Subject: RF ion source for our coaters

We build ion beam coaters and need our own gridded ion source, inductively coupled at radio frequency, with no filament. It is for assisted coating, etching and pre-cleaning, and hangs wholly inside the vacuum chamber. We will fit 120 a year. The neutralizer, matching network and supplies exist already.

It must pass the 254 mm bore of a CF250 port, measure at most 320 mm over its full length and weigh at most 15 kg. Our mount has four feet within a 240 mm circle, with M6 screws coming from behind on a 228 mm circle. Gas arrives on a 1/4 inch face seal nut, water on compression unions for 6.35 mm tube. Leave 25 mm round each union's axis for a spanner. Two high-voltage leads end in M6 ring lugs; two RF leads and one earth in M5.

The RF supply gives 1 kW at 1.8 MHz, and the match accepts 3 to 8 µH. The beam supply runs from 100 to 1,200 V, the accelerator supply down to -500 V. We want 600 mA of argon at 1,200 V, a beam at least 125 mm across at the source, opening at least 25° to each side. It runs on argon, oxygen or nitrogen at 5 to 40 sccm, and no discharge may strike back into the earthed gas line. Water is 1.5 l/min at 4 bar and may warm by 15 °C. We bake at 150 °C.

One gloved operator must get the grids out for cleaning without opening a gas, water or electrical connection, lifting 5 kg at most. Nothing may go back the wrong way round or need lining up by eye.

Works cost should stay near 9,000 euros, with at most 10,000 euros of tooling in all. We machine, cut and weld in house, and have the usual suppliers for castings, forgings, pressings, mouldings, ceramics, glass, springs, plating and printed parts.

The designer's answer:

## What the port, the beam and the voltages ask

The 254 mm port sets the body at 246 mm, which leaves 4 mm all round. Inside that must fit the plasma vessel, the coil, its insulation and an earthed shell.

The grids see up to 1,200 + 500 = 1,700 V between them. A gap of 1 mm makes that 1.7 kV/mm and still draws enough current; whether it holds 1,700 V with the grids hot has to be tested before release. With screen holes of 2.4 mm and a 0.5 mm sheet, the effective gap is √(1.5² + 1.2²) = 1.92 mm. At 1,450 V (1,200 V beam, -250 V accelerator), argon's space-charge limit is 8.65×10⁻⁹ × 1,450^1.5 / 0.00192² ≈ 130 A/m². About 1,600 holes open 73 cm², so the grids can pass about 0.9 A.

Everything sees vacuum and a 150 °C bake, and the grids run far hotter. That leaves metal, ceramic, quartz and graphite.

## Four choices that fix the layout

| Choice | Taken | Alternative | Why it loses |
|---|---|---|---|
| Grid shape | Domed outward, radius 135 mm | Flat | Sends its beamlets out parallel. If its middle averages 50 K above a held rim, a 165 mm disc bows 165·√(3/8 × 5.3×10⁻⁶ × 50) ≈ 1.6 mm, more than the gap |
| Number of grids | Two | Three | About 1,600 more drilled holes and another insulated ring, against the cost aim; nothing in the brief needs them |
| Coil position | Round the vessel's side | Flat spiral behind its floor | The floor offers 190 cm² for coupling and cooling, the side 510 cm²; the gas also needs the middle of the floor |
| Way in to the grids | Front lifts off | Strip from behind | All the connections are at the back |

## Holding 1 mm between hot grids

Both grids are molybdenum, for its low expansion and slow sputtering. Their supports are steel rings, which grow more: 96 mm × 12×10⁻⁶ × 480 K ≈ 0.55 mm at the rim. If screws in clearance holes located the grids, that movement and the play would both shift hole against hole.

So twelve 5 mm alumina balls sit in 4 mm seats reamed in both rims. The rims stand √(5² − 4²) = 3 mm apart and the domes 1 mm. The balls also register the holes, and both grids grow nearly alike: with 140 K between them, their rims differ by 96 × 5.3×10⁻⁶ × 140 ≈ 0.07 mm. Radial tracks in the steel rings clear the balls' crowns and allow 0.85 mm of slip.

Six shoulder screws hold the stack, each through five disc springs. The shoulder sets the springs' travel, so the force is an estimated 160 N a screw, or 6 × 160 / 12 = 80 N a ball, whatever the torque. The hotter screen support has 9.5 mm holes round 8 mm insulator stems, so it can slide outward. The cooler accelerator support has 8.5 mm holes.

One of the six screws stands 3°, or 4.8 mm, off the even spacing, and so does one of the aperture ring's. Evenly spaced, the supports would also go on upside down or 60° round, where the tabs miss the posts. The two balls beside the shifted stack screw share its force unevenly, about 96 and 64 N.

Swapped grids would stand 5 mm apart at the crown instead of 1 mm. So an M3 button head under the accelerator support enters a hole that only the accelerator grid has; the screen grid would stand on the head, 1.65 mm off its seat, and rock. The head leaves 1.85 mm to the screen grid's rim, more than the domes have.

## Plasma vessel and coil

The vessel is quartz, 156 mm across with a 3 mm wall. Five ceramic combs centre it with 1 mm of play. A spring of about 13 N, three times the vessel's weight, holds its rim on the screen support and takes up the steel's growth.

Six turns of 6.35 mm copper tube at 85 mm radius give about 6.9 µH by Wheeler's formula; the shell will lower this. Water runs in the same tube. If it took the full 1 kW, it would warm by 1,000 / (0.025 × 4,190) = 9.6 °C. The tube is oxidised black to absorb heat from the quartz.

The coil rises 12 mm a turn, so the five combs must stand at five heights, in steps of 2.4 mm. Slots for their screws let one comb design serve all five places.

## Gas at earth, plasma at 1,200 V

A discharge would strike back through an open gas line. Twelve floating steel discs between alumina spacers split the voltage into steps of about 1,200 / 12 = 100 V. Argon needs about 137 V at least. Discs with one central hole alternate with discs that have a ring of holes, so there is no straight path. Inlet, isolator and baffle form one cartridge, closed on the bench and put in from behind.

## Two screws to reach the grids

The front plate carries grids, insulators, aperture ring and handles. Two M5 screws hold it. Three unequally spaced pins, 40 mm long, guide it in one way round only, and it stands on them on the bench. The high voltage crosses the split through two spring tabs, each pressing under a post with about 3.5 N, so no lead is undone.

## Pieces and processes at 120 a year

With so little money for tooling, no steel part is drawn or cast. Steel parts start as laser-cut sheet and plate or as bar.

| Pieces | Material | Process | What it asks of the shape |
|---|---|---|---|
| Shroud | 304L | laser, roll, weld, drill in a jig | 2 mm wall for countersinks |
| Front plate, rings, supports | 304L | laser blank, turn, drill; mill recesses and tracks | plain turned outlines |
| Deck, back cover, stay | 304L | laser, tap | one thickness each |
| Isolator discs | 316L | laser | holes wider than the sheet is thick |
| Brackets | 304L | laser, mill the comb seat, drill | one outline for ten |
| Grids | molybdenum | spin hot, relieve, drill and ream | flat rim; webs of 0.9 mm or more |
| Discharge chamber | quartz | glass lathe, anneal, grind | even wall, round corners |
| Coil | OFHC copper | bend tube, oxidise | 16 mm bends at the leads |
| RF clamps | OFHC copper | saw bar, machine | plain block |
| Combs, isolator, baffle | machinable ceramic | mill or turn | thick sections, no mould |
| Bushes, collars, spacers, sleeves | alumina | press or extrude, fire | no threads |
| Terminal rods, frame posts, pins, cups | 304L | turn | vented blind holes |
| Gas inlet | 316L | turn, mill hexagon | one piece, no weld |
| Contact tabs | nickel alloy 625 | laser, bend | bend radius five thicknesses |
| Handles | 304L | bend rod, tap | 12 mm bends |

Screws, nuts, washers, standoffs, balls, coil springs, disc springs, the thermocouple and the graphite gasket are bought.

## Building from the deck up

1. Screw the lower brackets and frame posts to the deck.
2. Put the coil in its combs, lower it in, then add the stay ring and upper brackets and screw the combs on.
3. Fit bushes, clamps, terminal rods, sleeves and tabs, then the gas cartridge.
4. Screw the thermocouple under the seat ring. Slide the shroud on, feed the thermocouple's lead down through a deck window, screw in both rings and fit the back cover. On site the leads go on before the cover.
5. Drop in the spring and the quartz.
6. Build the front face down, lower it on its pins and tighten two screws.

## Check against the brief

| Target | Verdict |
|---|---|
| 254 mm port | met: 246 mm |
| Length 320 mm | met: 284.5 mm over the handles |
| Mass 15 kg | met: 13.3 kg |
| Mount, gas, water and lug sizes | met: four M6 threads on a 228 mm circle, in a 242 mm bore that takes the 240 mm feet; 1/4 inch face seal; 6.35 mm tube; two M6 studs and three M5 screws for the lugs |
| 25 mm round the unions | met: 30 mm from a water tail's axis to the base ring |
| Beam 125 mm across | met: 140 mm across the hole pattern |
| Opening 25° | outermost holes point 31° outward; beam to be tested |
| 600 mA at 1,200 V | grids can pass about 0.9 A; what the plasma supplies, and whether the gap holds 1,700 V, are to be tested |
| 3 to 8 µH | about 6.9 µH calculated; to be tested in the shell |
| 1 kW at 1.8 MHz | heat balance and coil insulation to be tested |
| Water 4 bar, 15 °C rise | met by calculation: 1 MPa in the tube wall, where even soft copper bears 30 MPa, and 9.6 °C |
| No discharge in the gas line | to be tested with all three gases, 5 to 40 sccm |
| Runs on oxygen too | open: oxygen attacks hot molybdenum, so the wear of the screen grid at 490 °C is to be tested |
| 150 °C bake | met: no plastic or elastomer |
| Grids out, no connection opened | met: two screws free the front, six more free the grids on the bench |
| Lift 5 kg | met for the weight: about 4 kg (plate 1.3, aperture ring 0.8, supports 1.4, the rest 0.6). Missed if the source faces down: the loose quartz adds 0.4 kg, and both can fall once the second screw is out. To be worked out are a catch on the body that carries the front until both handles are held, and a keeper for the quartz that still lets its rim press on the screen support |
| One way round, no lining up | missed in part: pins and balls align the front and the grids, the shifted screws let supports and aperture ring fit only one way, and the button head tells the grids apart. But the sputter cups and disc springs are loose once the shoulder screws are out, and fit turned over too; how to keep them in order on their screws has to be worked out. The six ceramic spacers on the front plate, and the accelerator support on them, also need lining up by eye, as nothing places them until the insulator stems go in; how to seat them has to be worked out too |
| Cost and tooling | not costed; two grids, sheet blanks and machined ceramic combs serve it. Still to be worked out before release are the works cost against 9,000 euros, and all tooling, such as the grids' spinning formers, the alumina dies and the shroud's drilling jig, against 10,000 |

The first two points below are hazards and stay open: the buyer has still to be asked for the door lock and the insulating water lines they call for. The last two I accept as trade-offs:

- The handles may reach 140 to 220 °C, so the source must cool before it is opened. A thermocouple under the seat ring tells the lock when to free the chamber door, which stays shut until they are safe to touch; it costs one more lead, steel-sheathed, and a notch for it in the back cover. The front can stay hotter than the ring, so the unlocking temperature is to be set by a test that measures the handles too.
- The water tails are live at RF and need insulating lines outside. At 1.8 MHz the coil is about 78 Ω, so every 10 A puts some 780 V across it. With the front off the tabs are bare too, so the same lock first cuts and earths the RF and grid supplies, and only then frees the door.
- The quartz is not sealed. The 1 mm gap round the baffle leaks some gas, but its 41 mm² is under 1% of the accelerator's open area.
- The combs keep their height by screw friction in the slots.

The model that follows still lacks the catch, the quartz keeper, a means to keep the cups and disc springs in order and one to place the spacers and the accelerator support. All these, the door lock, the insulating water lines, the test of the grid gap at 1,700 V and the costing hold up its release.

design.py (build123d, millimetres) builds the pieces and their assembly, and ends with product, the parts list, where each made piece names the folder of its shop programs. Its other words: bodies: what moves as one, the first standing still; joins: how the copies of a body hold; joints: a tree, each at 0 in the pose drawn; after: joints that move first; holds_by: the pair that keeps a setting, or hand, or load; stops: copies that meet at the end of a range; order: each copy with the way it comes from, and how far; show: about six seconds of the product at work; comes_out: pulls right out; part_of: the larger machine; yearly: how many are made in a year; spec: the ratings, loads, sizes and flows of such a product. Part 1 of 2:

FILE: design.py
"""RF inductively coupled ion source with two domed 14 cm grids, for mounting inside a vacuum chamber."""
from math import acos, atan2, cos, degrees, hypot, pi, radians, sin, sqrt, tan

from build123d import *
from build123d.topology import SkipClean


UP = (Align.CENTER, Align.CENTER, Align.MIN)
DOWN = (Align.CENTER, Align.CENTER, Align.MAX)


def spaced(count, first):
    return [first + 360 * i / count for i in range(count)]


# Metric screws, by size
PITCH = {2.5: 0.45, 3: 0.5, 4: 0.7, 5: 0.8, 6: 1}
CORE = {2.5: 2.05, 3: 2.5, 4: 3.3, 5: 4.2, 6: 5}
CLEAR = {2.5: 2.9, 3: 3.4, 4: 4.5, 5: 5.5}
SINK = {2.5: 5.6, 3: 6.72, 4: 8.96}
CAP_HEAD = {3: (5.5, 2.5), 4: (7, 3), 5: (8.5, 4)}  # diameter, key
WASHER = {4: (4.3, 9, 0.8), 5: (5.3, 10, 1), 6: (6.4, 12, 1.6)}  # bore, outside, thickness
STANDOFF = {3: (5.5, 6), 4: (7, 8)}  # across flats, stud
WAVE_T, NUT_AF, NUT_H, TOMMY_D = 0.5, 10, 5.2, 2

# Body
BODY_R, BODY_H = 123, 251
WALL = 2
INNER_R = BODY_R - WALL
FIT_R, HEAD_R = INNER_R - 0.15, BODY_R - 0.05
RIM_ANGLES = spaced(8, 22.5)
SEAT_SCREW_Z, BASE_SCREW_Z = 240, 12
VENT_D, VENT_Z = 9, 28
INDEX_D, INDEX_Z = 2, 245.5
COMB_ANGLES, PAIR_ANGLE = spaced(5, 90), 7.5
BRACKET_ZS = (63, 202)
SEAM_ANGLE, PORT_Z = 135, 1  # gas and water lines end at the shroud's mouth, where spanners reach them
SHROUD_SCREW, SHROUD_SCREW_L, SHROUD_TAP = 2.5, 8, 7.5  # lengths
SHROUD_SCREWS = [(a, z) for z in (BASE_SCREW_Z, SEAT_SCREW_Z) for a in RIM_ANGLES] + [
    (a + side * PAIR_ANGLE, z) for z in BRACKET_ZS for a in COMB_ANGLES for side in (-1, 1)]

# Front plate, aperture ring and handles
PLATE_T, LIP_T, LIP_GAP = 6, 2, 0.5
PLATE_Z = BODY_H - PLATE_T
SHROUD_H = BODY_H - LIP_T - LIP_GAP
APERTURE_R, MOUTH_R, PLATE_BEVEL = 78, 83, 4
SPIGOT_R = INNER_R - 0.3
SHADE_R, SHADE_H = 81, 4  # a skirt under the bore hides the stack spacers from the sputtering grid
PLATE_BORE = [(MOUTH_R, PLATE_T), (APERTURE_R, PLATE_T - PLATE_BEVEL), (APERTURE_R, -SHADE_H)]
PLATE_RIM = [(SHADE_R, -SHADE_H), (SHADE_R, 0), (SPIGOT_R - 0.5, 0), (SPIGOT_R, 0.5), (SPIGOT_R, PLATE_T - LIP_T),
             (BODY_R, PLATE_T - LIP_T), (BODY_R, PLATE_T)]
FRONT_ANGLES, FRONT_R = spaced(2, 15), 114.5
FRONT_SCREW, FRONT_SCREW_L, RECESS_D, RECESS_H = 5, 10, 10, 3
PIN_ANGLE, PIN_R, PIN_SCREW = 270, 115, 4
RING_R, RING_H, RING_TOP, RING_BEVEL = 102, 10, (87, 97), 5
RING_BORE = [(RING_TOP[0], RING_H), (MOUTH_R, RING_H - RING_BEVEL), (MOUTH_R, 0)]
RING_RIM = [(RING_R, 0), (RING_R, RING_H - RING_BEVEL), (RING_TOP[1], RING_H)]
BOLT_R, ODD_TURN, BLEED_D = 92, -3, 1.3  # one screw of each circle stands off the even spacing: ring, supports and grids fit one way only
RING_ANGLES, STACK_ANGLES = [[first + ODD_TURN, *rest] for first, *rest in (spaced(6, 15), spaced(6, 52.5))]
RING_SCREW, STACK_SCREW, TIP_ROOM = 4, 4, 3
HANDLE_D, HANDLE_SPAN, HANDLE_H, HANDLE_BEND, HANDLE_Y = 8, 77, 29.5, 12, 109.5
HANDLE_VENT_Z = 9
HANDLE_SCREW, HANDLE_TAP, HANDLE_DRILL = 3, 7.5, 10.5
FRONT_FEET, REAR_FEET = [[Pos(x * HANDLE_SPAN / 2, y * HANDLE_Y) for x in (-1, 1)] for y in (-1, 1)]

# Three unequally spaced pins lead the front in, one way round only, and are its feet on the bench
PIN_D, PIN_L, PIN_TIP, PIN_TAPER, PIN_HOLE, PIN_NECK, PIN_TOMMY = 6, 40, 3.5, 20, 6.5, 1.3, 16
LOCATING_STUD, GUIDE_STUD = 5.5, 11

# Seat ring, base ring and back cover
SEAT_R, SEAT_T, BASE_R, BASE_T, BASE_Z = 109, 10, 108, 13, 9
SEAT_Z = PLATE_Z - SEAT_T
PROBE_ANGLE, PROBE_R, PROBE_SCREW, PROBE_LUG, PROBE_PORT = 0, 114.5, 4, (9, 4.3, 1), 2  # thermocouple; its lead, like the others, is not drawn
MOUNT_SCREW, MOUNT_R, MOUNT_ANGLES = 6, 114, spaced(4, 45)
COVER_R, COVER_T, COVER_SCREW, COVER_DROP, COVER_SCREW_R, COVER_ANGLES = BASE_R - 0.5, 2, 4, 30, 55, spaced(3, 90)
GAS_PORT, TAIL_PORT, LEAD_PORT = 20, 18, 8  # the cover comes off over the nuts of the water unions

# Grids: two shells about one centre, each pair of holes on one of its radii
DOME_R, DOME_TOP, GRID_SECTORS = 135, 263.5, 12
HOLE_PITCH, FIELD_R, ACCEL_HOLE = 3.35, 70.5, 2
GRID_T, GRID_GAP, GRID_R, GRID_BLEND, SCREEN_HOLE = 0.5, 1, 105, 3, 2.4
DOME_Z = DOME_TOP - DOME_R

# Grid supports and their insulators
# One circle of balls sits in reamed seats of both molybdenum rims: it sets the gap and registers hole to hole at any heat.
# The rims stand further apart than the domes, and the balls lie round the corner, out of sight of the beam.
BALL_D, BALL_SEAT, BALL_R, BALL_ANGLES = 5, 4, 96, spaced(12, 7.5)
RIM_GAP = sqrt(BALL_D**2 - BALL_SEAT**2)
GRID_KEY_SCREW, GRID_KEY_L, GRID_KEY_ANGLE, GRID_KEY_ROOM = 3, 6, BALL_ANGLES[4] + 5, 8  # only the accelerator grid has room for this head
TRACK_L, TRACK_W, TRACK_H = 1.5, 3.2, 1  # unloaded tracks centre the balls' crowns while hot steel outgrows molybdenum by 0.6
SPACER_H, SUPPORT_T, ACCEL_BORE_R, SCREEN_BORE_R = 3, 6, 83.5, 75
ACCEL_SUPPORT_Z = PLATE_Z - SPACER_H - SUPPORT_T
ACCEL_Z = ACCEL_SUPPORT_Z - GRID_T
SCREEN_Z = ACCEL_Z - RIM_GAP - GRID_T
SCREEN_SUPPORT_Z = SCREEN_Z - SUPPORT_T
ACCEL_DOME, SCREEN_DOME = DOME_R - GRID_T, DOME_R - 2 * GRID_T - GRID_GAP  # inner radii
BUSH_D, BUSH_H, BUSH_BORE, STEM_D, STEM_HOLE, STEM_ROOM = 12, 7.5, 5.3, 8, 8.5, 10
SCREEN_STEM_HOLE = 9.5  # the hot screen support slides outward on the bushes, and its ball tracks centre it
STEM_L = PLATE_Z - SCREEN_SUPPORT_Z - 0.5
CUP_D, CUP_BORE, CUP_H, CUP_T = 17.5, 15.5, 6.8, 0.8
CUP_Z = SCREEN_SUPPORT_Z - BUSH_H - CUP_T
# Each stack screw stops on its shoulder; its discs then stand at half their travel and press with 160 N, on average 80 N a ball
SHOULDER_D, SHOULDER_L, SHOULDER_HEAD, SHOULDER_STUD, SHOULDER_NECK = 5, 30, (9, 4), 8, (3, 2)
DISCS, DISC_D, DISC_BORE, DISC_T = 5, 10, 5.2, 0.4
DISC_H = (CUP_Z - PLATE_Z + SHOULDER_L) / DISCS
POST_R, ACCEL_POST, SCREEN_POST, POST_ROOM, POST_SCREW, CONTACT_Z = 94, 262.5, 202.5, 12, 3, 216

# The discharge chamber stays in the body, centred by the combs; a spring holds its rim against the screen support
CHAMBER_R, CHAMBER_WALL, CHAMBER_H, CHAMBER_CORNER, NECK_BORE, NECK_L = 78, 3, 104, 18, 14, 9
CHAMBER_Z = SCREEN_SUPPORT_Z - CHAMBER_H
CHAMBER_SPRING = {"outer": 18.4, "wire": 1.4, "coils": 3, "free": 17, "fitted": 12}  # 13 N, three times the chamber's weight

# Coil, combs, brackets and frame posts
TUBE_D, TUBE_WALL, TUBE_BEND = 6.35, 0.9, 16  # 1/4 inch tube, for compression unions
COIL_R, COIL_PITCH, COIL_TURNS, COIL_Z, COIL_LEAD = 85, 12, 6, 124, 30
TAIL_R, JOG_Z, JOG_ANGLE = 78, 88, 45  # the tails step inward, which leaves a spanner 30 of room at each union
COIL_OVERRUN = 7  # degrees past the first comb, at each end
COIL_SWEEP = 360 * COIL_TURNS + 2 * COIL_OVERRUN
COMB_T, COMB_IN, COMB_OUT, COMB_LEAD_IN, COMB_SCREW, COMB_SCREW_R = 6, CHAMBER_R + 1, 108, 4, 4, 102
COMB_STEP, LOW_COMB = COIL_PITCH / len(COMB_ANGLES), 2  # the combs follow the helix; the lowest stands under a stack screw
COMB_SHIFTS = [(i - LOW_COMB) % len(COMB_ANGLES) * COMB_STEP for i in range(len(COMB_ANGLES))]
COMB_TRAVEL = max(COMB_SHIFTS)
COMB_ENDS = (BRACKET_ZS[0] - COMB_TRAVEL - 6, BRACKET_ZS[1] + 6)
COMB_SLOTS = [z - COMB_TRAVEL / 2 for z in BRACKET_ZS]
NOTCH_W, NOTCH_DEPTH, NOTCH_ZS = 6.8, 9.6, [COIL_Z - COMB_SHIFTS[0] + i * COIL_PITCH for i in range(COIL_TURNS + 1)]
BRACKET_T, BRACKET_W, BRACKET_IN, TONGUE_T, TONGUE_IN = 10, 44, 110, 7, 96
FRAME_D, FRAME_R, FRAME_SCREW, FRAME_TAP, FRAME_DRILL = 8, 115, 4, 10, 13.5
STAY_T, STAY_W, EYE_D, EYE_HOLE = 2, 10, 19, 13.8
FRAME_Z, STAY_Z = BRACKET_ZS[0] + BRACKET_T / 2, BRACKET_ZS[1] - BRACKET_T / 2 - STAY_T
FRAME_L = STAY_Z - FRAME_Z

# Deck and terminals; flats key each rod to its bush and each bush to the deck
DECK_R, DECK_T, WINDOW = 120, 5, (33, 16)
DECK_TOP = BRACKET_ZS[0] - BRACKET_T / 2
DECK_Z = DECK_TOP - DECK_T
COVER_Z = DECK_Z - COVER_DROP - COVER_T
FEED_D, FEED_H, FEED_BORE, FEED_STEM, FEED_FLATS, FEED_PROUD, FEED_PLAY = 20, 8, 6.6, 14, 12, 3, 0.3
EARTH_SCREW, EARTH_AT = 5, (70, 270)
TAB_W, TAB_T, TAB_BEND, TAB_ANGLE, TAB_FLATS, TAB_TAIL, TAB_SCREW = 7, 0.4, 2, 30, (11, 9, 17), 5, 3
TAB_MID = TAB_BEND + TAB_T / 2
TAB_RISE = 2 * TAB_MID * (1 - cos(radians(TAB_ANGLE))) + TAB_FLATS[1] * sin(radians(TAB_ANGLE)) + TAB_T
ROD_R, ROD_TURN = 100, 17  # a 10 mm socket passes the base ring to the lead nuts
ROD_ANGLES = (ACCEL_POST + ROD_TURN, SCREEN_POST - ROD_TURN)
ROD_D, ROD_SCREW, ROD_STUD, ROD_THREAD, ROD_TAP, ROD_DRILL = 9, 6, 35, 20, 8.5, 12
KEY_FLATS, KEY_L, KEY_DEPTH, KEY_PLAY, SLOT_W, SLOT_H = 7, 5, 4, 0.2, TAB_W + 0.2, 1
ROD_Z = DECK_TOP + FEED_H - KEY_DEPTH
ROD_L = round(CONTACT_Z - TAB_RISE + SLOT_H - ROD_Z, 2)
SLEEVE_D, SLEEVE_BORE, SLEEVE_L = 13, 10, 144
CLAMP_X, CLAMP_W, CLAMP_T, CLAMP_BORE, SLIT_W = (-12, 16), 12, 10, 6.4, 1
PINCH_SCREW, PINCH_X, LUG_SCREW, LUG_X = 4, -7.5, 5, 10.5

# Gas inlet, isolator and baffle: one cartridge, closed on the bench and put through the deck from behind
SEAL_THREAD, SEAL_PITCH, SEAL_NOSE, SEAL_NOSE_L, SEAL_L = 14.29, 1.411, 12.2, 4.8, 15.7  # face seal 1/4 male, 9/16-18
GAS_BORE, BEAD_D, BEAD_H, BEAD_R = 4.6, 7.85, 0.4, 1  # face seal 1/4
HEX_AF, HEX_R, HEX_L, INLET_D, INLET_T, BOSS_D, BOSS_L = 16, 9.5, 12, 39, 4, 21, 2
INLET_SCREW, INLET_R, INLET_ANGLES = 4, 15, spaced(3, 30)  # these screws take the torque of the face seal's nut
GAS_THREAD, GAS_PITCH, GAS_THREAD_L, GASKET = 12, 1, 11, (18, 12.2, 0.5)
INLET_L, INLET_TOP = DECK_Z - PORT_Z, BOSS_L + GAS_THREAD_L
STAGES, STAGE_D, STAGE_BORE, STAGE_H = 12, 10.6, 7.5, 1.2  # a disc closes each: 103 V a gap, and argon needs 137 V to break down
STAGE_SPRING = {"outer": 10, "wire": 0.8, "coils": 3, "free": 9.5, "fitted": 6.5}
SIEVE_T, SIEVE_HOLE, SIEVE_R, ORIFICE = 0.5, 1, 2.7, 2.4  # screens and orifices alternate: no straight path, however they turn
STAGE_ZS = [DECK_Z + INLET_TOP + STAGE_SPRING["fitted"] + i * (STAGE_H + SIEVE_T) for i in range(STAGES)]
ISOLATOR_D, ISOLATOR_L, ISOLATOR_BORE, ISOLATOR_NOSE, RUN_OUT = 20, 52, 11, 15, 2
ISOLATOR_TAP = GAS_THREAD_L + 1.5 * GAS_PITCH
ISOLATOR_Z = DECK_Z + BOSS_L + GASKET[2]
ISOLATOR_ROOM = STAGE_ZS[-1] + STAGE_H + SIEVE_T - ISOLATOR_Z
SPRING_Z = CHAMBER_Z - NECK_L - CHAMBER_SPRING["fitted"]
BAFFLE_D, BAFFLE_L, BAFFLE_THREAD, BAFFLE_PITCH, BAFFLE_STUD = 12, 28, 8, 1, 10
BAFFLE_BORE, BAFFLE_DEPTH, JET_D, JET_Z = 4, 23.5, 2, 21


def polar(r, angle, z=0):
    return Rot(0, 0, angle) * Pos(r, 0, z)


def radial(r, angle, z):
    """A place whose +z points away from the axis."""
    return polar(r, angle, z) * Rot(0, 90, 0)


def circle_of(r, angles, z=0):
    return [polar(r, a, z) for a in angles]


def turned(profile):
    with BuildPart() as p:
        with BuildSketch(Plane.XZ):
            Polygon(*profile, align=None)
        revolve(axis=Axis.Z)
    return p.part


def tapped(size, thread, depth):
    Hole(size / 2, thread)
    Hole(CORE[size] / 2, depth)


def countersunk(size, depth):
    CounterSinkHole(CLEAR[size] / 2, SINK[size] / 2, depth, 90)


def make_tube(outside, bore, length):
    with BuildPart() as p:
        Cylinder(outside / 2, length, align=UP)
        Hole(bore / 2)
    return p.part


def flatted(d, flats):
    with BuildSketch() as s:
        Circle(d / 2)
        Rectangle(2 * d, flats, mode=Mode.INTERSECT)
    return s.sketch


def make_spring(sizes):
    return make_tube(sizes["outer"], sizes["outer"] - 2 * sizes["wire"], sizes["fitted"])


def make_shroud():
    with BuildPart() as p:
        add(make_tube(2 * BODY_R, 2 * INNER_R, SHROUD_H))  # rolled, TIG welded at the back, planished and rounded up
        with Locations([radial(HEAD_R, a, z) for a, z in SHROUD_SCREWS]):
            countersunk(SHROUD_SCREW, 2 * WALL)
        with Locations([radial(BODY_R, a, VENT_Z) for a in RIM_ANGLES]):
            Hole(VENT_D / 2, 2 * WALL)
        with Locations(radial(BODY_R, PIN_ANGLE, INDEX_Z)):  # marks the locating pin
            Hole(INDEX_D / 2, 2 * WALL)
    return p.part


def make_front_plate():
    with BuildPart() as p:
        add(turned(PLATE_BORE + PLATE_RIM))
        with Locations(circle_of(FRONT_R, FRONT_ANGLES, PLATE_T)):
            CounterBoreHole(CLEAR[FRONT_SCREW] / 2, RECESS_D / 2, RECESS_H)
        with Locations(circle_of(BOLT_R, RING_ANGLES)):
            Hole(RING_SCREW / 2)
        with Locations(circle_of(BOLT_R, STACK_ANGLES)):
            Hole(STACK_SCREW / 2)
        with Locations(polar(PIN_R, PIN_ANGLE)):
            Hole(PIN_SCREW / 2)
        with Locations(REAR_FEET):
            Hole(CLEAR[HANDLE_SCREW] / 2)
        with Locations([foot * Rot(180, 0, 0) for foot in FRONT_FEET]):
            countersunk(HANDLE_SCREW, PLATE_T)
    return p.part


def make_aperture_ring():
    with BuildPart() as p:
        add(turned(RING_BORE + RING_RIM))
        with Locations(circle_of(BOLT_R, RING_ANGLES, RING_H)):
            countersunk(RING_SCREW, RING_H)
        with Locations(circle_of(BOLT_R, STACK_ANGLES)):  # room and a vent for each stack screw's tip
            Hole(CLEAR[STACK_SCREW] / 2, TIP_ROOM)
            Hole(BLEED_D / 2)
            with Locations((0, 0, TIP_ROOM)):  # the drill's point
                Cone(CLEAR[STACK_SCREW] / 2, 0, 0.3 * CLEAR[STACK_SCREW], align=UP, mode=Mode.SUBTRACT)
    return p.part


def make_handle():
    half = HANDLE_SPAN / 2
    with BuildPart() as p:
        with BuildLine(Plane.XZ):
            FilletPolyline((-half, 0), (-half, HANDLE_H), (half, HANDLE_H), (half, 0), radius=HANDLE_BEND)
        with BuildSketch(Plane(origin=(-half, 0, 0))):
            Circle(HANDLE_D / 2)
        sweep()
        with Locations((-half, 0), (half, 0)):
            tapped(HANDLE_SCREW, HANDLE_TAP, HANDLE_DRILL)
            with Locations(Pos(0, 0, HANDLE_VENT_Z) * Rot(90, 0, 0)):
                Hole(BLEED_D / 2, HANDLE_D)
    return p.part


PIN_NOSE = [(PIN_TIP / 2 - 0.5, -PIN_L), (PIN_TIP / 2, 0.5 - PIN_L), (PIN_D / 2, PIN_TAPER - PIN_L)]


def pin_stud(size, length):
    return [(size / 2 - PITCH[size], length), (size / 2, length - PITCH[size]), (size / 2, 0), (PIN_D / 2, 0)]


def pin(size, stud):
    with BuildPart() as p:
        add(turned([(0, -PIN_L), *PIN_NOSE, *pin_stud(size, stud)[::-1], (0, stud)]))
        add(make_tube(PIN_D, CORE[size] - 0.2, PIN_NECK), mode=Mode.SUBTRACT)
        with Locations(radial(0, 0, -PIN_TOMMY)):
            Hole(TOMMY_D / 2, PIN_D)
    return p.part


def make_locating_pin():
    return pin(PIN_SCREW, LOCATING_STUD)


def make_guide_pin():  # its stud also holds a leg of the rear handle
    return pin(HANDLE_SCREW, GUIDE_STUD)


def frame_ring(bore_r, thickness, screw_z):
    with BuildPart() as p:
        add(make_tube(2 * FIT_R, 2 * bore_r, thickness))
        with Locations([radial(FIT_R, a, screw_z) for a in RIM_ANGLES]):
            tapped(SHROUD_SCREW, SHROUD_TAP, INNER_R - bore_r + 1)
    return p.part


def make_seat_ring():
    with BuildPart() as p:
        add(frame_ring(SEAT_R, SEAT_T, SEAT_SCREW_Z - SEAT_Z))
        with Locations(circle_of(FRONT_R, FRONT_ANGLES)):
            Hole(FRONT_SCREW / 2)
        with Locations(polar(PIN_R, PIN_ANGLE), *REAR_FEET):
            Hole(PIN_HOLE / 2)
        with Locations(circle_of(PROBE_R, [PROBE_ANGLE])):
            Hole(PROBE_SCREW / 2)
    return p.part


def make_base_ring():  # four screws come into it from behind, through the mount on a CF250 feedthrough flange
    with BuildPart() as p:
        add(frame_ring(BASE_R, BASE_T, BASE_SCREW_Z - BASE_Z))
        with Locations(circle_of(MOUNT_R, MOUNT_ANGLES)):
            Hole(MOUNT_SCREW / 2)
    return p.part


def make_back_cover():  # earthed; shuts the terminals off from the plasma, and goes on after the leads
    with BuildPart() as p:
        with BuildSketch():
            Circle(COVER_R)
            Circle(GAS_PORT / 2, mode=Mode.SUBTRACT)
            with Locations(TAIL_PLACES):
                Circle(TAIL_PORT / 2, mode=Mode.SUBTRACT)
            with Locations(circle_of(COVER_R, COMB_ANGLES)):  # each is filled by one insulated lead
                SlotOverall(2 * LEAD_PORT, LEAD_PORT, mode=Mode.SUBTRACT)
            with Locations(circle_of(COVER_SCREW_R, COVER_ANGLES)):
                Circle(CLEAR[COVER_SCREW] / 2, mode=Mode.SUBTRACT)
            with Locations(circle_of(COVER_R, [PROBE_ANGLE])):  # the thermocouple's lead
                SlotOverall(2 * PROBE_PORT, PROBE_PORT, mode=Mode.SUBTRACT)
        extrude(amount=COVER_T)
    return p.part


def beamlets():
    """The direction of each pair of grid holes from the dome's centre; staggered rows in plan."""
    n = int(2 * FIELD_R / HOLE_PITCH)
    plan = [(HOLE_PITCH * (i + j % 2 / 2), HOLE_PITCH * j * sin(pi / 3)) for j in range(-n, n) for i in range(-n, n)]
    return [Vector(x, y, sqrt(DOME_R**2 - x * x - y * y)) / DOME_R for x, y in plan if hypot(x, y) < FIELD_R]


def dome_line(dome_r, rim_z, lift=0):
    """A grid's underside from crown to edge, or the face that lies so much above it, about the dome's centre."""
    rim = rim_z - DOME_Z
    slope = degrees(acos((rim + GRID_BLEND) / (dome_r + GRID_BLEND)))
    with BuildLine() as line:
        crown = CenterArc((0, 0), dome_r + lift, 90, -slope)
        blend = JernArc(crown @ 1, crown % 1, GRID_BLEND - lift, slope)
        Line(blend @ 1, (GRID_R, rim + lift))
    return line.wire()


RIM_HOLES = [(BALL_SEAT, BALL_R, BALL_ANGLES), (STEM_ROOM, BOLT_R, STACK_ANGLES), (POST_ROOM, POST_R, [ACCEL_POST, SCREEN_POST])]


def grid(dome_r, rim_z, hole_d, keys=()):
    under, over = dome_line(dome_r, rim_z), dome_line(dome_r, rim_z, GRID_T)
    with BuildPart() as aperture:  # one hole, on a radius of the dome
        Cylinder(hole_d / 2, dome_r + 2 * GRID_T, align=UP)
        split(bisect_by=Plane.XY.offset(dome_r - GRID_T))
    with BuildSketch(Plane.XZ) as section:
        with BuildLine():
            add([under, over])
            Line(under @ 0, over @ 0)
            Line(under @ 1, over @ 1)
        make_face()
    with SkipClean(), BuildPart() as p:  # one shell, in sectors that keep their own faces
        revolve([Rot(0, 0, a) * section.sketch.face() for a in spaced(GRID_SECTORS, 0)], Axis.Z, 360 / GRID_SECTORS, clean=False)
        for d, r, angles in [*RIM_HOLES, *keys]:
            with Locations(circle_of(r, angles, rim_z - DOME_Z)):
                Hole(d / 2)
        with Locations([Plane((0, 0, 0), z_dir=way).location for way in beamlets()]):
            add(aperture.part, clean=False, mode=Mode.SUBTRACT)
    return p.part


def make_accelerator_grid():
    return grid(ACCEL_DOME, ACCEL_Z, ACCEL_HOLE, [(GRID_KEY_ROOM, BALL_R, [GRID_KEY_ANGLE])])


def make_screen_grid():
    return grid(SCREEN_DOME, SCREEN_Z, SCREEN_HOLE)


def support(bore_r, track_z, post_angle, stem_hole):
    with BuildPart() as p:
        add(make_tube(2 * GRID_R, 2 * bore_r, SUPPORT_T))
        with BuildSketch(Plane.XY.offset(track_z)):
            with Locations(circle_of(BALL_R, BALL_ANGLES)):
                SlotCenterToCenter(TRACK_L, TRACK_W)
        extrude(amount=TRACK_H, mode=Mode.SUBTRACT)
        with Locations(circle_of(BOLT_R, STACK_ANGLES)):
            Hole(stem_hole / 2)
        with Locations(polar(POST_R, post_angle)):
            Hole(POST_SCREW / 2)
    return p.part


def make_accelerator_support():
    with BuildPart() as p:
        add(support(ACCEL_BORE_R, 0, ACCEL_POST, STEM_HOLE))
        with Locations(polar(BALL_R, GRID_KEY_ANGLE)):
            Hole(GRID_KEY_SCREW / 2)
    return p.part


def make_screen_support():
    with BuildPart() as p:
        add(support(SCREEN_BORE_R, SUPPORT_T - TRACK_H, SCREEN_POST, SCREEN_STEM_HOLE))
        with Locations(polar(POST_R, ACCEL_POST)):
            Hole(POST_ROOM / 2)
    return p.part


def make_stack_bush():
    with BuildPart() as p:
        Cylinder(BUSH_D / 2, BUSH_H, align=DOWN)
        Cylinder(STEM_D / 2, STEM_L, align=UP)
        Hole(BUSH_BORE / 2)
    return p.part


def make_stack_spacer():
    return make_tube(BUSH_D, STEM_HOLE, SPACER_H)


def make_sputter_cup():  # shades a stack bush from sputtered metal
    with BuildPart() as p:
        add(make_tube(CUP_D, BUSH_BORE, CUP_H))
        with Locations((0, 0, CUP_H)):
            Hole(CUP_BORE / 2, CUP_H - CUP_T)
    return p.part


def chamber_line(inset):
    """The outer face from neck to rim, or the face that lies so far inside it: r, z and corner radius."""
    neck, side = NECK_BORE / 2 + CHAMBER_WALL - inset, CHAMBER_R - inset
    return [(neck, -NECK_L, 0), (neck, inset, CHAMBER_WALL + inset), (side, inset, CHAMBER_CORNER - inset), (side, CHAMBER_H, 0)]


def make_discharge_chamber():
    corners = chamber_line(0) + chamber_line(CHAMBER_WALL)[::-1]
    with BuildPart() as p:
        with BuildSketch(Plane.XZ) as section:
            Polygon(*[c[:2] for c in corners], align=None)
            for r, z, radius in corners:
                if radius:
                    fillet(section.vertices().sort_by_distance((r, z))[0], radius)
        revolve(axis=Axis.Z)
    return p.part


COIL_START = COMB_ANGLES[0] - COIL_OVERRUN
COIL_SLOPE = COIL_PITCH / (2 * pi * COIL_R)
COIL_ENDS = [(COIL_START, COIL_Z - COIL_PITCH * COIL_OVERRUN / 360, -1),
             (COIL_START + COIL_SWEEP, COIL_Z + COIL_PITCH * (COIL_TURNS + COIL_OVERRUN / 360), 1)]


LEAD_R = hypot(COIL_R, COIL_LEAD + TUBE_BEND)
JOG_DROP = (LEAD_R - TAIL_R) / tan(radians(JOG_ANGLE))


def coil_lead(angle, z, way):
    """The end of the helix, where it levels out, the corner, the two bends of the step inward, and the end of the tail."""
    end = polar(COIL_R, angle, z)
    level, corner = [(end * Pos(0, way * run, way * COIL_SLOPE)).position for run in (1, COIL_LEAD + TUBE_BEND)]
    side = degrees(atan2(corner.Y, corner.X))
    tail = [polar(r, side, height).position for r, height in ((LEAD_R, JOG_Z), (TAIL_R, JOG_Z - JOG_DROP), (TAIL_R, PORT_Z))]
    return end.position, level, corner, *tail


TAILS = [coil_lead(*end)[-1] for end in COIL_ENDS]
TAIL_PLACES = [Pos(t.X, t.Y) * Rot(0, 0, degrees(atan2(t.Y, t.X)) + 180) for t in TAILS]  # x points inward
TAB_AIMS = [(polar(ROD_R, a).position, polar(POST_R, b).position) for a, b in zip(ROD_ANGLES, (ACCEL_POST, SCREEN_POST))]
RODS = [Plane(rod, x_dir=post - rod, z_dir=(0, 0, 1)).location for rod, post in TAB_AIMS]  # x points at the post


def make_rf_coil():  # oxidised black, so that the water in it takes 400 W of the chamber's radiant heat
    with BuildPart() as p:
        with BuildLine() as path:
            turn = Helix(COIL_PITCH, COIL_PITCH * COIL_SWEEP / 360 / COIL_TURNS, COIL_R, mode=Mode.PRIVATE)
            for i in range(COIL_TURNS):
                along = i * COIL_SWEEP / COIL_TURNS
                add(polar(0, COIL_START + along, COIL_ENDS[0][1] + COIL_PITCH * along / 360) * turn)
            for end in COIL_ENDS:
                FilletPolyline(*coil_lead(*end), radius=TUBE_BEND)
        with BuildSketch(Plane(origin=TAILS[0])):
            Circle(TUBE_D / 2)
            Circle(TUBE_D / 2 - TUBE_WALL, mode=Mode.SUBTRACT)
        sweep(path=path.wire())
    return p.part


def make_coil_comb():  # x is the radius, y the height; the slots let each comb follow the helix
    with BuildPart() as p:
        with BuildSketch() as outline:
            with Locations((COMB_IN, COMB_ENDS[0])):
                Rectangle(COMB_OUT - COMB_IN, COMB_ENDS[1] - COMB_ENDS[0], align=Align.MIN)
            chamfer(outline.vertices().sort_by_distance((COMB_IN, COMB_ENDS[1]))[0], COMB_LEAD_IN)
            with Locations([(COMB_IN, z) for z in NOTCH_ZS]):
                SlotOverall(2 * NOTCH_DEPTH, NOTCH_W, mode=Mode.SUBTRACT)
            with Locations([(COMB_SCREW_R, z) for z in COMB_SLOTS]):
                SlotCenterToCenter(COMB_TRAVEL, CLEAR[COMB_SCREW], 90, mode=Mode.SUBTRACT)
        extrude(amount=COMB_T)
    return p.part


def bracket_outline(stock=0):
    with BuildSketch() as s:
        Circle(FIT_R)
        with Locations((BRACKET_IN, 0)):
            Rectangle(FIT_R, BRACKET_W, align=(Align.MIN, Align.CENTER), mode=Mode.INTERSECT)
        with Locations((TONGUE_IN, COMB_T / 2 - stock)):
            Rectangle(BRACKET_IN - TONGUE_IN, TONGUE_T + stock, align=Align.MIN)
        fillet(s.vertices(), 1)
    return s.sketch


def make_comb_bracket():
    with BuildPart() as p:
        extrude(bracket_outline(), BRACKET_T)
        with Locations([radial(FIT_R, side * PAIR_ANGLE, BRACKET_T / 2) for side in (-1, 1)]):
            tapped(SHROUD_SCREW, SHROUD_TAP, INNER_R - BRACKET_IN + 1)
        with Locations(Pos(COMB_SCREW_R, 0, BRACKET_T / 2) * Rot(90, 0, 0)):
            Hole(COMB_SCREW / 2, COMB_T + TONGUE_T)
        with Locations((FRAME_R, 0)):
            Hole(CLEAR[FRAME_SCREW] / 2)
    return p.part


def make_frame_post():  # carries an upper bracket on a lower one, so that the combs bear nothing but the coil
    with BuildPart() as p:
        Cylinder(FRAME_D / 2, FRAME_L, align=UP)
        with Locations((0, 0, 0), (0, 0, FRAME_L)):
            tapped(FRAME_SCREW, FRAME_TAP, FRAME_DRILL)
        with Locations([radial(0, 0, z) for z in (FRAME_DRILL - 1, FRAME_L - FRAME_DRILL + 1)]):
            Hole(BLEED_D / 2, FRAME_D)
    return p.part


def deck_outline():
    key = flatted(FEED_STEM + FEED_PLAY, FEED_FLATS + FEED_PLAY)
    with BuildSketch() as s:
        Circle(DECK_R)
        with Locations(circle_of((COMB_IN + COMB_OUT) / 2, COMB_ANGLES)):  # pump-out windows, round the combs' feet
            RectangleRounded(*WINDOW, 3, mode=Mode.SUBTRACT)
        with Locations(RODS + TAIL_PLACES):
            add(key, mode=Mode.SUBTRACT)
        Circle(BOSS_D / 2 + 0.2, mode=Mode.SUBTRACT)
    return s.sketch


DECK_TAPS = [(INLET_SCREW, circle_of(INLET_R, INLET_ANGLES)), (COVER_SCREW, circle_of(COVER_SCREW_R, COVER_ANGLES)), (EARTH_SCREW, [polar(*EARTH_AT)])]


def make_deck():
    with BuildPart() as p:
        extrude(deck_outline(), DECK_T)
        with Locations(circle_of(FRAME_R, COMB_ANGLES)):
            Hole(CLEAR[FRAME_SCREW] / 2)
        for size, places in DECK_TAPS:
            with Locations(places):
                Hole(size / 2)
    return p.part


def make_deck_bush():  # its stem goes right through the deck
    with BuildPart() as p:
        Cylinder(FEED_D / 2, FEED_H, align=DOWN)
        extrude(flatted(FEED_STEM, FEED_FLATS), DECK_T + FEED_PROUD)
        extrude(Pos(0, 0, -FEED_H) * flatted(ROD_D + 2 * KEY_PLAY, KEY_FLATS + KEY_PLAY), KEY_DEPTH, mode=Mode.SUBTRACT)
        Hole(FEED_BORE / 2)
    return p.part


def make_deck_collar():  # nests over a deck bush's stem
    with BuildPart() as p:
        Cylinder(FEED_D / 2, FEED_H, align=DOWN)
        CounterBoreHole(FEED_BORE / 2, FEED_STEM / 2 + FEED_PLAY, FEED_PROUD + 0.5)
    return p.part


ROD_PROFILE = [(ROD_SCREW / 2 - 0.6, -ROD_STUD), (ROD_SCREW / 2, 0.6 - ROD_STUD), (ROD_SCREW / 2, 0), (ROD_D / 2, 0), (ROD_D / 2, ROD_L)]


def make_terminal_rod():
    with BuildPart() as p:
        add(turned([(0, -ROD_STUD), *ROD_PROFILE, (0, ROD_L)]))
        with Locations([(0, side * (KEY_FLATS + ROD_D) / 2) for side in (-1, 1)]):
            Box(ROD_D, ROD_D, KEY_L, align=UP, mode=Mode.SUBTRACT)
        with Locations((0, 0, ROD_L)):
            Box(2 * ROD_D, SLOT_W, SLOT_H, align=DOWN, mode=Mode.SUBTRACT)  # aims the tab
            tapped(TAB_SCREW, ROD_TAP, ROD_DRILL)
        with Locations(radial(0, 0, ROD_L - ROD_DRILL + 1)):
            Hole(BLEED_D / 2, ROD_D)
    return p.part


def make_rod_sleeve():
    return make_tube(SLEEVE_D, SLEEVE_BORE, SLEEVE_L)


def make_rod_stay():  # ties the five frame posts, and steadies both rods by their sleeves
    with BuildPart() as p:
        with BuildSketch():
            Circle(FRAME_R + STAY_W / 2)
            Circle(FRAME_R - STAY_W / 2, mode=Mode.SUBTRACT)
            with Locations(circle_of(ROD_R, ROD_ANGLES)):
                Circle(EYE_D / 2)
                Rectangle(FRAME_R - ROD_R, EYE_D, align=(Align.MIN, Align.CENTER))
        extrude(amount=STAY_T)
        with Locations(RODS):
            Hole(EYE_HOLE / 2)
        with Locations(circle_of(FRAME_R, COMB_ANGLES)):
            Hole(CLEAR[FRAME_SCREW] / 2)
    return p.part


def make_contact_tab():  # as it sits under its post; free, it stands 1.8 higher, for 3.5 N at 410 MPa
    with BuildPart() as p:
        with BuildLine(Plane.XZ):
            foot = Line((-TAB_TAIL, TAB_T / 2), (TAB_FLATS[0] - TAB_TAIL, TAB_T / 2))
            root = JernArc(foot @ 1, (1, 0), TAB_MID, TAB_ANGLE)
            arm = PolarLine(root @ 1, TAB_FLATS[1], TAB_ANGLE)
            knee = JernArc(arm @ 1, arm % 1, TAB_MID, -TAB_ANGLE)
            PolarLine(knee @ 1, TAB_FLATS[2], 0)
        with BuildSketch(Plane.YZ.offset(-TAB_TAIL)):
            Rectangle(TAB_W, TAB_T, align=(Align.CENTER, Align.MIN))
        sweep()
        Hole(CLEAR[TAB_SCREW] / 2)
    return p.part


def make_rf_clamp():
    with BuildPart() as p:
        with Locations((sum(CLAMP_X) / 2, 0)):
            Box(CLAMP_X[1] - CLAMP_X[0], CLAMP_W, CLAMP_T, align=UP)
        Hole(CLAMP_BORE / 2)
        Box(-CLAMP_X[0], SLIT_W, CLAMP_T, align=(Align.MAX, Align.CENTER, Align.MIN), mode=Mode.SUBTRACT)
        with Locations(Pos(PINCH_X, CLAMP_W / 2, CLAMP_T / 2) * Rot(-90, 0, 0)):
            CounterBoreHole(PINCH_SCREW / 2, CLEAR[PINCH_SCREW] / 2, CLAMP_W / 2)
        with Locations((LUG_X, 0)):
            Hole(LUG_SCREW / 2)
    return p.part


BEAD_HALF = sqrt(BEAD_R**2 - (BEAD_R - BEAD_H)**2)
NOSE_Z = BEAD_H - INLET_L
INLET_LOWER = [(SEAL_NOSE / 2, NOSE_Z), (SEAL_NOSE / 2, SEAL_NOSE_L - INLET_L), (SEAL_THREAD / 2, SEAL_NOSE_L + 1 - INLET_L),
               (SEAL_THREAD / 2, SEAL_L - INLET_L), (HEX_R, SEAL_L - INLET_L), (HEX_R, -INLET_T), (INLET_D / 2, -INLET_T)]
INLET_UPPER = [(GAS_THREAD / 2 - 0.7, INLET_TOP), (GAS_THREAD / 2, INLET_TOP - 0.7), (GAS_THREAD / 2, BOSS_L),
               (BOSS_D / 2, BOSS_L), (BOSS_D / 2, 0), (INLET_D / 2, 0)]


def make_gas_inlet():  # face seal 1/4 male
    with BuildPart() as p:
        with BuildSketch(Plane.XZ):
            Polygon((GAS_BORE / 2, NOSE_Z), *INLET_LOWER, *INLET_UPPER[::-1], (GAS_BORE / 2, INLET_TOP), align=None)
            with Locations((BEAD_D / 2, BEAD_R - INLET_L)):
                Circle(BEAD_R)
        revolve(axis=Axis.Z)
        with BuildSketch(Plane.XY.offset(SEAL_L - INLET_L)):
            Circle(INLET_D / 2)
            RegularPolygon(HEX_AF / 2, 6, major_radius=False, mode=Mode.SUBTRACT)
        extrude(amount=HEX_L, mode=Mode.SUBTRACT)
        with Locations(circle_of(INLET_R, INLET_ANGLES)):
            Hole(CLEAR[INLET_SCREW] / 2)
    return p.part


ISOLATOR_STEP = [(ISOLATOR_NOSE / 2, ISOLATOR_L), (ISOLATOR_NOSE / 2, SPRING_Z - ISOLATOR_Z), (ISOLATOR_D / 2, SPRING_Z - ISOLATOR_Z)]


def make_isolator_body():  # its step seats the chamber's spring
    with BuildPart() as p:
        add(turned([(0, ISOLATOR_L), *ISOLATOR_STEP, (ISOLATOR_D / 2, 0), (0, 0)]))
        Hole(BAFFLE_THREAD / 2)
        Hole(ISOLATOR_BORE / 2, ISOLATOR_ROOM)
        Hole(GAS_THREAD / 2, ISOLATOR_TAP)
        for size, z in ((GAS_THREAD, 0), (BAFFLE_THREAD, ISOLATOR_L)):  # room for each stud's run-out
            with Locations((0, 0, z)):
                Hole((size + 0.5) / 2, RUN_OUT)
    return p.part


def make_isolator_spacer():
    return make_tube(STAGE_D, STAGE_BORE, STAGE_H)


def make_isolator_screen():  # floats between the spacers and splits the beam voltage
    with BuildPart() as p:
        with BuildSketch():
            Circle(STAGE_D / 2)
            with PolarLocations(SIEVE_R, 6):
                Circle(SIEVE_HOLE / 2, mode=Mode.SUBTRACT)
        extrude(amount=SIEVE_T)
    return p.part


def make_isolator_orifice():
    return make_tube(STAGE_D, ORIFICE, SIEVE_T)


BAFFLE_STEM = [(BAFFLE_THREAD / 2 - 0.8, -BAFFLE_STUD), (BAFFLE_THREAD / 2, 0.8 - BAFFLE_STUD), (BAFFLE_THREAD / 2, 0), (BAFFLE_D / 2, 0)]
BAFFLE_TIP = [(BAFFLE_D / 2 - 3, BAFFLE_L), (BAFFLE_D / 2, BAFFLE_L - 5)]


def make_gas_baffle():  # leads the chamber's neck on, and turns the gas sideways
    with BuildPart() as p:
        add(turned([(0, -BAFFLE_STUD), *BAFFLE_STEM, *BAFFLE_TIP[::-1], (0, BAFFLE_L)]))
        Hole(BAFFLE_BORE / 2, BAFFLE_DEPTH)
        with Locations([radial(0, a, JET_Z) for a in (0, 90)]):
            Hole(JET_D / 2, BAFFLE_D)
    return p.part


def screw(size, length, head, key, socket):
    top = max(z for _, z in head)
    with BuildPart() as p:
        add(turned([(0, -length), (size / 2, -length), *head, (0, top)]))
        with BuildSketch(Plane.XY.offset(top)):
            RegularPolygon(key / 2, 6, major_radius=False)
        extrude(amount=-socket, mode=Mode.SUBTRACT)
    return p.part


def make_cap_screw(size, length):
    d, key = CAP_HEAD[size]
    return screw(size, length, [(size / 2, 0), (d / 2, 0), (d / 2, size)], key, 0.55 * size)


def make_countersunk_screw(size, length):
    return screw(size, length, [(size / 2, (size - SINK[size]) / 2), (SINK[size] / 2, 0)], {2.5: 1.5, 3: 2, 4: 2.5}[size], 0.44 * size)


def make_button_screw():
    return screw(FRONT_SCREW, FRONT_SCREW_L, [(2.5, 0), (4.75, 0), (4.75, 0.4), (4.3, 1.1), (1.9, 2.75)], 3, 1.6)


def make_grid_key():  # a button head, round towards the screen grid
    return screw(GRID_KEY_SCREW, GRID_KEY_L, [(1.5, 0), (2.85, 0), (2.85, 0.25), (2.6, 0.65), (1.3, 1.65)], 2, 1)


def make_shoulder_screw():
    (head_d, head_h), (neck_d, neck_l) = SHOULDER_HEAD, SHOULDER_NECK
    profile = [(STACK_SCREW / 2, -neck_l), (neck_d / 2, -neck_l), (neck_d / 2, 0), (SHOULDER_D / 2, 0),
               (SHOULDER_D / 2, SHOULDER_L), (head_d / 2, SHOULDER_L), (head_d / 2, SHOULDER_L + head_h)]
    return screw(STACK_SCREW, SHOULDER_STUD, profile, 2.5, 2)


def make_disc_spring():  # as it sits, about its middle; free, it is 0.7 high
    low, high = -DISC_H / 2, DISC_H / 2
    return turned([(DISC_D / 2, low), (DISC_D / 2, low + DISC_T), (DISC_BORE / 2, high), (DISC_BORE / 2, high - DISC_T)])


def make_washer(size, thickness=None):
    bore, outside, plain = WASHER[size]
    return make_tube(outside, bore, thickness or plain)


def make_nut():
    with BuildPart() as p:
        with BuildSketch():
            RegularPolygon(NUT_AF / 2, 6, major_radius=False)
            Circle(ROD_SCREW / 2, mode=Mode.SUBTRACT)
        extrude(amount=NUT_H)
    return p.part


def make_standoff(size, length):
    flats, stud = STANDOFF[size]
    with BuildPart() as p:
        with BuildSketch():
            RegularPolygon(flats / 2, 6, major_radius=False)
        extrude(amount=-length)
        Cylinder(size / 2, stud, align=UP)
        with Locations((0, 0, -length)):
            Hole(size / 2, stud)
    return p.part


def make_ball():
    with BuildPart() as p:
        Sphere(BALL_D / 2)
    return p.part

FLIP = Rot(180, 0, 0)
STACKS = circle_of(BOLT_R, STACK_ANGLES)
COMB_BOLTS = [polar(COMB_SCREW_R, a, z) * Rot(90, 0, 0) * Pos(0, 0, COMB_T / 2) for z in BRACKET_ZS for a in COMB_ANGLES]
CLAMPS = [place * Pos(0, 0, DECK_Z - FEED_H - CLAMP_T) for place in TAIL_PLACES]
TABS = [place * Pos(0, 0, ROD_Z + ROD_L - SLOT_H) for place in RODS]
LUGS = [place * Pos(LUG_X, 0) * FLIP for place in CLAMPS] + [polar(*EARTH_AT, DECK_Z) * FLIP]  # RF, RF, earth; each screw has 1.5 to spare for its lug
ROD_WASHER = WASHER[ROD_SCREW][2]
NUT_Z = DECK_Z - FEED_H - ROD_WASHER - WAVE_T - NUT_H

if __name__ == "__main__":
    handle, guide_pin, bracket, comb, frame_post = make_handle(), make_guide_pin(), make_comb_bracket(), make_coil_comb(), make_frame_post()
    rod, sleeve, tab, clamp, nut = make_terminal_rod(), make_rod_sleeve(), make_contact_tab(), make_rf_clamp(), make_nut()
    deck_bush, collar, standoff = make_deck_bush(), make_deck_collar(), make_standoff(COVER_SCREW, COVER_DROP)
    stack_bush, spacer, cup, ball, disc = make_stack_bush(), make_stack_spacer(), make_sputter_cup(), make_ball(), make_disc_spring()
    stage, sieve, orifice = make_isolator_spacer(), make_isolator_screen(), make_isolator_orifice()
    shroud_screw, front_screw, stack_screw = make_countersunk_screw(SHROUD_SCREW, SHROUD_SCREW_L), make_button_screw(), make_shoulder_screw()
    ring_screw, handle_screw = make_countersunk_screw(RING_SCREW, 16), make_countersunk_screw(HANDLE_SCREW, 12)
    m3x6, m4x8, m4x10, m4x12, m4x20, m5x8, m5x10 = [make_cap_screw(*size) for size in ((3, 6), (4, 8), (4, 10), (4, 12), (4, 20), (5, 8), (5, 10))]
    washer, wave = {d: make_washer(d) for d in WASHER}, {d: make_washer(d, WAVE_T) for d in WASHER}
    assembly = Compound(children=[
        make_shroud(),  # Shroud-1
        Pos(0, 0, BASE_Z) * make_base_ring(),  # Base ring-1
        Pos(0, 0, SEAT_Z) * make_seat_ring(),  # Seat ring-1
        polar(PROBE_R, PROBE_ANGLE, SEAT_Z) * FLIP * make_tube(*PROBE_LUG),  # Thermocouple-1
        polar(PROBE_R, PROBE_ANGLE, SEAT_Z - PROBE_LUG[2]) * FLIP * m4x8,  # Thermocouple screw-1
        *[radial(HEAD_R, a, z) * shroud_screw for a, z in SHROUD_SCREWS],  # Shroud screw
        Pos(0, 0, DECK_Z) * make_deck(),  # Deck-1
        *[polar(0, a, z - BRACKET_T / 2) * bracket for z in BRACKET_ZS for a in COMB_ANGLES],  # Comb bracket
        *[place * frame_post for place in circle_of(FRAME_R, COMB_ANGLES, FRAME_Z)],  # Frame post
        *[place * FLIP * m4x20 for place in circle_of(FRAME_R, COMB_ANGLES, DECK_Z)],  # Deck screw
        Pos(0, 0, STAY_Z) * make_rod_stay(),  # Rod stay-1
        *[place * m4x20 for place in circle_of(FRAME_R, COMB_ANGLES, BRACKET_ZS[1] + BRACKET_T / 2)],  # Stay screw
        make_rf_coil(),  # RF coil-1
        *[Rot(0, 0, a) * Pos(0, COMB_T / 2, shift) * Rot(90, 0, 0) * comb for a, shift in zip(COMB_ANGLES, COMB_SHIFTS)],  # Coil comb
        *[place * washer[4] for place in COMB_BOLTS],  # Comb washer
        *[place * Pos(0, 0, WASHER[4][2]) * wave[4] for place in COMB_BOLTS],  # Comb wave washer
        *[place * Pos(0, 0, WASHER[4][2] + WAVE_T) * m4x12 for place in COMB_BOLTS],  # Comb screw
        *[place * Pos(0, 0, DECK_TOP) * FLIP * deck_bush for place in RODS],  # Deck bush
        *[place * Pos(0, 0, DECK_Z) * deck_bush for place in TAIL_PLACES],  # Deck bush
        *[place * Pos(0, 0, DECK_Z) * collar for place in RODS],  # Deck collar
        *[place * clamp for place in CLAMPS],  # RF clamp
        *[place * Pos(PINCH_X, CLAMP_W / 2, CLAMP_T / 2) * Rot(-90, 0, 0) * m4x12 for place in CLAMPS],  # Pinch screw
        *[place * washer[5] for place in LUGS],  # Lug washer
        *[place * Pos(0, 0, WASHER[5][2]) * wave[5] for place in LUGS],  # Lug wave washer
        *[place * Pos(0, 0, WASHER[5][2] + WAVE_T) * m5x10 for place in LUGS[:2]],  # Lug screw
        LUGS[2] * Pos(0, 0, WASHER[5][2] + WAVE_T) * m5x8,  # Earth screw-1
        *[place * Pos(0, 0, ROD_Z) * rod for place in RODS],  # Terminal rod
        *[place * Pos(0, 0, z - ROD_WASHER) * washer[6] for z in (DECK_Z - FEED_H, NUT_Z) for place in RODS],  # Terminal washer
        *[place * Pos(0, 0, NUT_Z + NUT_H) * wave[6] for place in RODS],  # Terminal wave washer
        *[place * Pos(0, 0, z) * nut for z in (NUT_Z, NUT_Z - ROD_WASHER - NUT_H) for place in RODS],  # Terminal nut
        *[place * Pos(0, 0, DECK_TOP + FEED_H) * sleeve for place in RODS],  # Rod sleeve
        *[place * tab for place in TABS],  # Contact tab
        *[place * Pos(0, 0, TAB_T) * m3x6 for place in TABS],  # Tab screw
        Pos(0, 0, DECK_Z) * make_gas_inlet(),  # Gas inlet-1
        *[place * FLIP * m4x10 for place in circle_of(INLET_R, INLET_ANGLES, DECK_Z - INLET_T)],  # Inlet screw
        Pos(0, 0, DECK_Z + BOSS_L) * make_tube(*GASKET),  # Isolator gasket-1
        Pos(0, 0, ISOLATOR_Z) * make_isolator_body(),  # Isolator body-1
        Pos(0, 0, DECK_Z + INLET_TOP) * make_spring(STAGE_SPRING),  # Isolator spring-1
        *[Pos(0, 0, z) * stage for z in STAGE_ZS],  # Isolator spacer
        *[Pos(0, 0, z + STAGE_H) * orifice for z in STAGE_ZS[::2]],  # Isolator orifice
        *[Pos(0, 0, z + STAGE_H) * sieve for z in STAGE_ZS[1::2]],  # Isolator screen
        Pos(0, 0, ISOLATOR_Z + ISOLATOR_L) * make_gas_baffle(),  # Gas baffle-1
        Pos(0, 0, SPRING_Z) * make_spring(CHAMBER_SPRING),  # Chamber spring-1
        Pos(0, 0, CHAMBER_Z) * make_discharge_chamber(),  # Discharge chamber-1
        *[place * standoff for place in circle_of(COVER_SCREW_R, COVER_ANGLES, DECK_Z)],  # Cover standoff
        Pos(0, 0, COVER_Z) * make_back_cover(),  # Back cover-1
        *[place * FLIP * m4x8 for place in circle_of(COVER_SCREW_R, COVER_ANGLES, COVER_Z)],  # Cover screw
        Pos(0, 0, PLATE_Z) * make_front_plate(),  # Front plate-1
        *[place * front_screw for place in circle_of(FRONT_R, FRONT_ANGLES, BODY_H - RECESS_H)],  # Front screw
        Pos(0, 0, BODY_H) * make_aperture_ring(),  # Aperture ring-1
        *[place * ring_screw for place in circle_of(BOLT_R, RING_ANGLES, BODY_H + RING_H)],  # Ring screw
        *[Pos(0, side * HANDLE_Y, BODY_H) * handle for side in (-1, 1)],  # Handle
        *[foot * Pos(0, 0, PLATE_Z) * FLIP * handle_screw for foot in FRONT_FEET],  # Handle screw
        *[foot * Pos(0, 0, PLATE_Z) * guide_pin for foot in REAR_FEET],  # Guide pin
        polar(PIN_R, PIN_ANGLE, PLATE_Z) * make_locating_pin(),  # Locating pin-1
        *[place * Pos(0, 0, PLATE_Z - SPACER_H) * spacer for place in STACKS],  # Stack spacer
        Pos(0, 0, ACCEL_SUPPORT_Z) * make_accelerator_support(),  # Accelerator support-1
        polar(BALL_R, GRID_KEY_ANGLE, ACCEL_SUPPORT_Z) * FLIP * make_grid_key(),  # Grid key-1
        Pos(0, 0, DOME_Z) * make_accelerator_grid(),  # Accelerator grid-1
        *[place * ball for place in circle_of(BALL_R, BALL_ANGLES, ACCEL_Z - RIM_GAP / 2)],  # Ball
        Pos(0, 0, DOME_Z) * make_screen_grid(),  # Screen grid-1
        Pos(0, 0, SCREEN_SUPPORT_Z) * make_screen_support(),  # Screen support-1
        *[place * Pos(0, 0, SCREEN_SUPPORT_Z) * stack_bush for place in STACKS],  # Stack bush
        *[place * Pos(0, 0, CUP_Z) * cup for place in STACKS],  # Sputter cup
        *[place * Pos(0, 0, CUP_Z - (i + 0.5) * DISC_H) * Rot(180 * (i + 1), 0, 0) * disc for i in range(DISCS) for place in STACKS],  # Stack disc spring
        *[place * Pos(0, 0, PLATE_Z) * FLIP * stack_screw for place in STACKS],  # Stack screw
        polar(POST_R, ACCEL_POST, ACCEL_SUPPORT_Z) * make_standoff(POST_SCREW, ACCEL_SUPPORT_Z - CONTACT_Z),  # Accelerator post-1
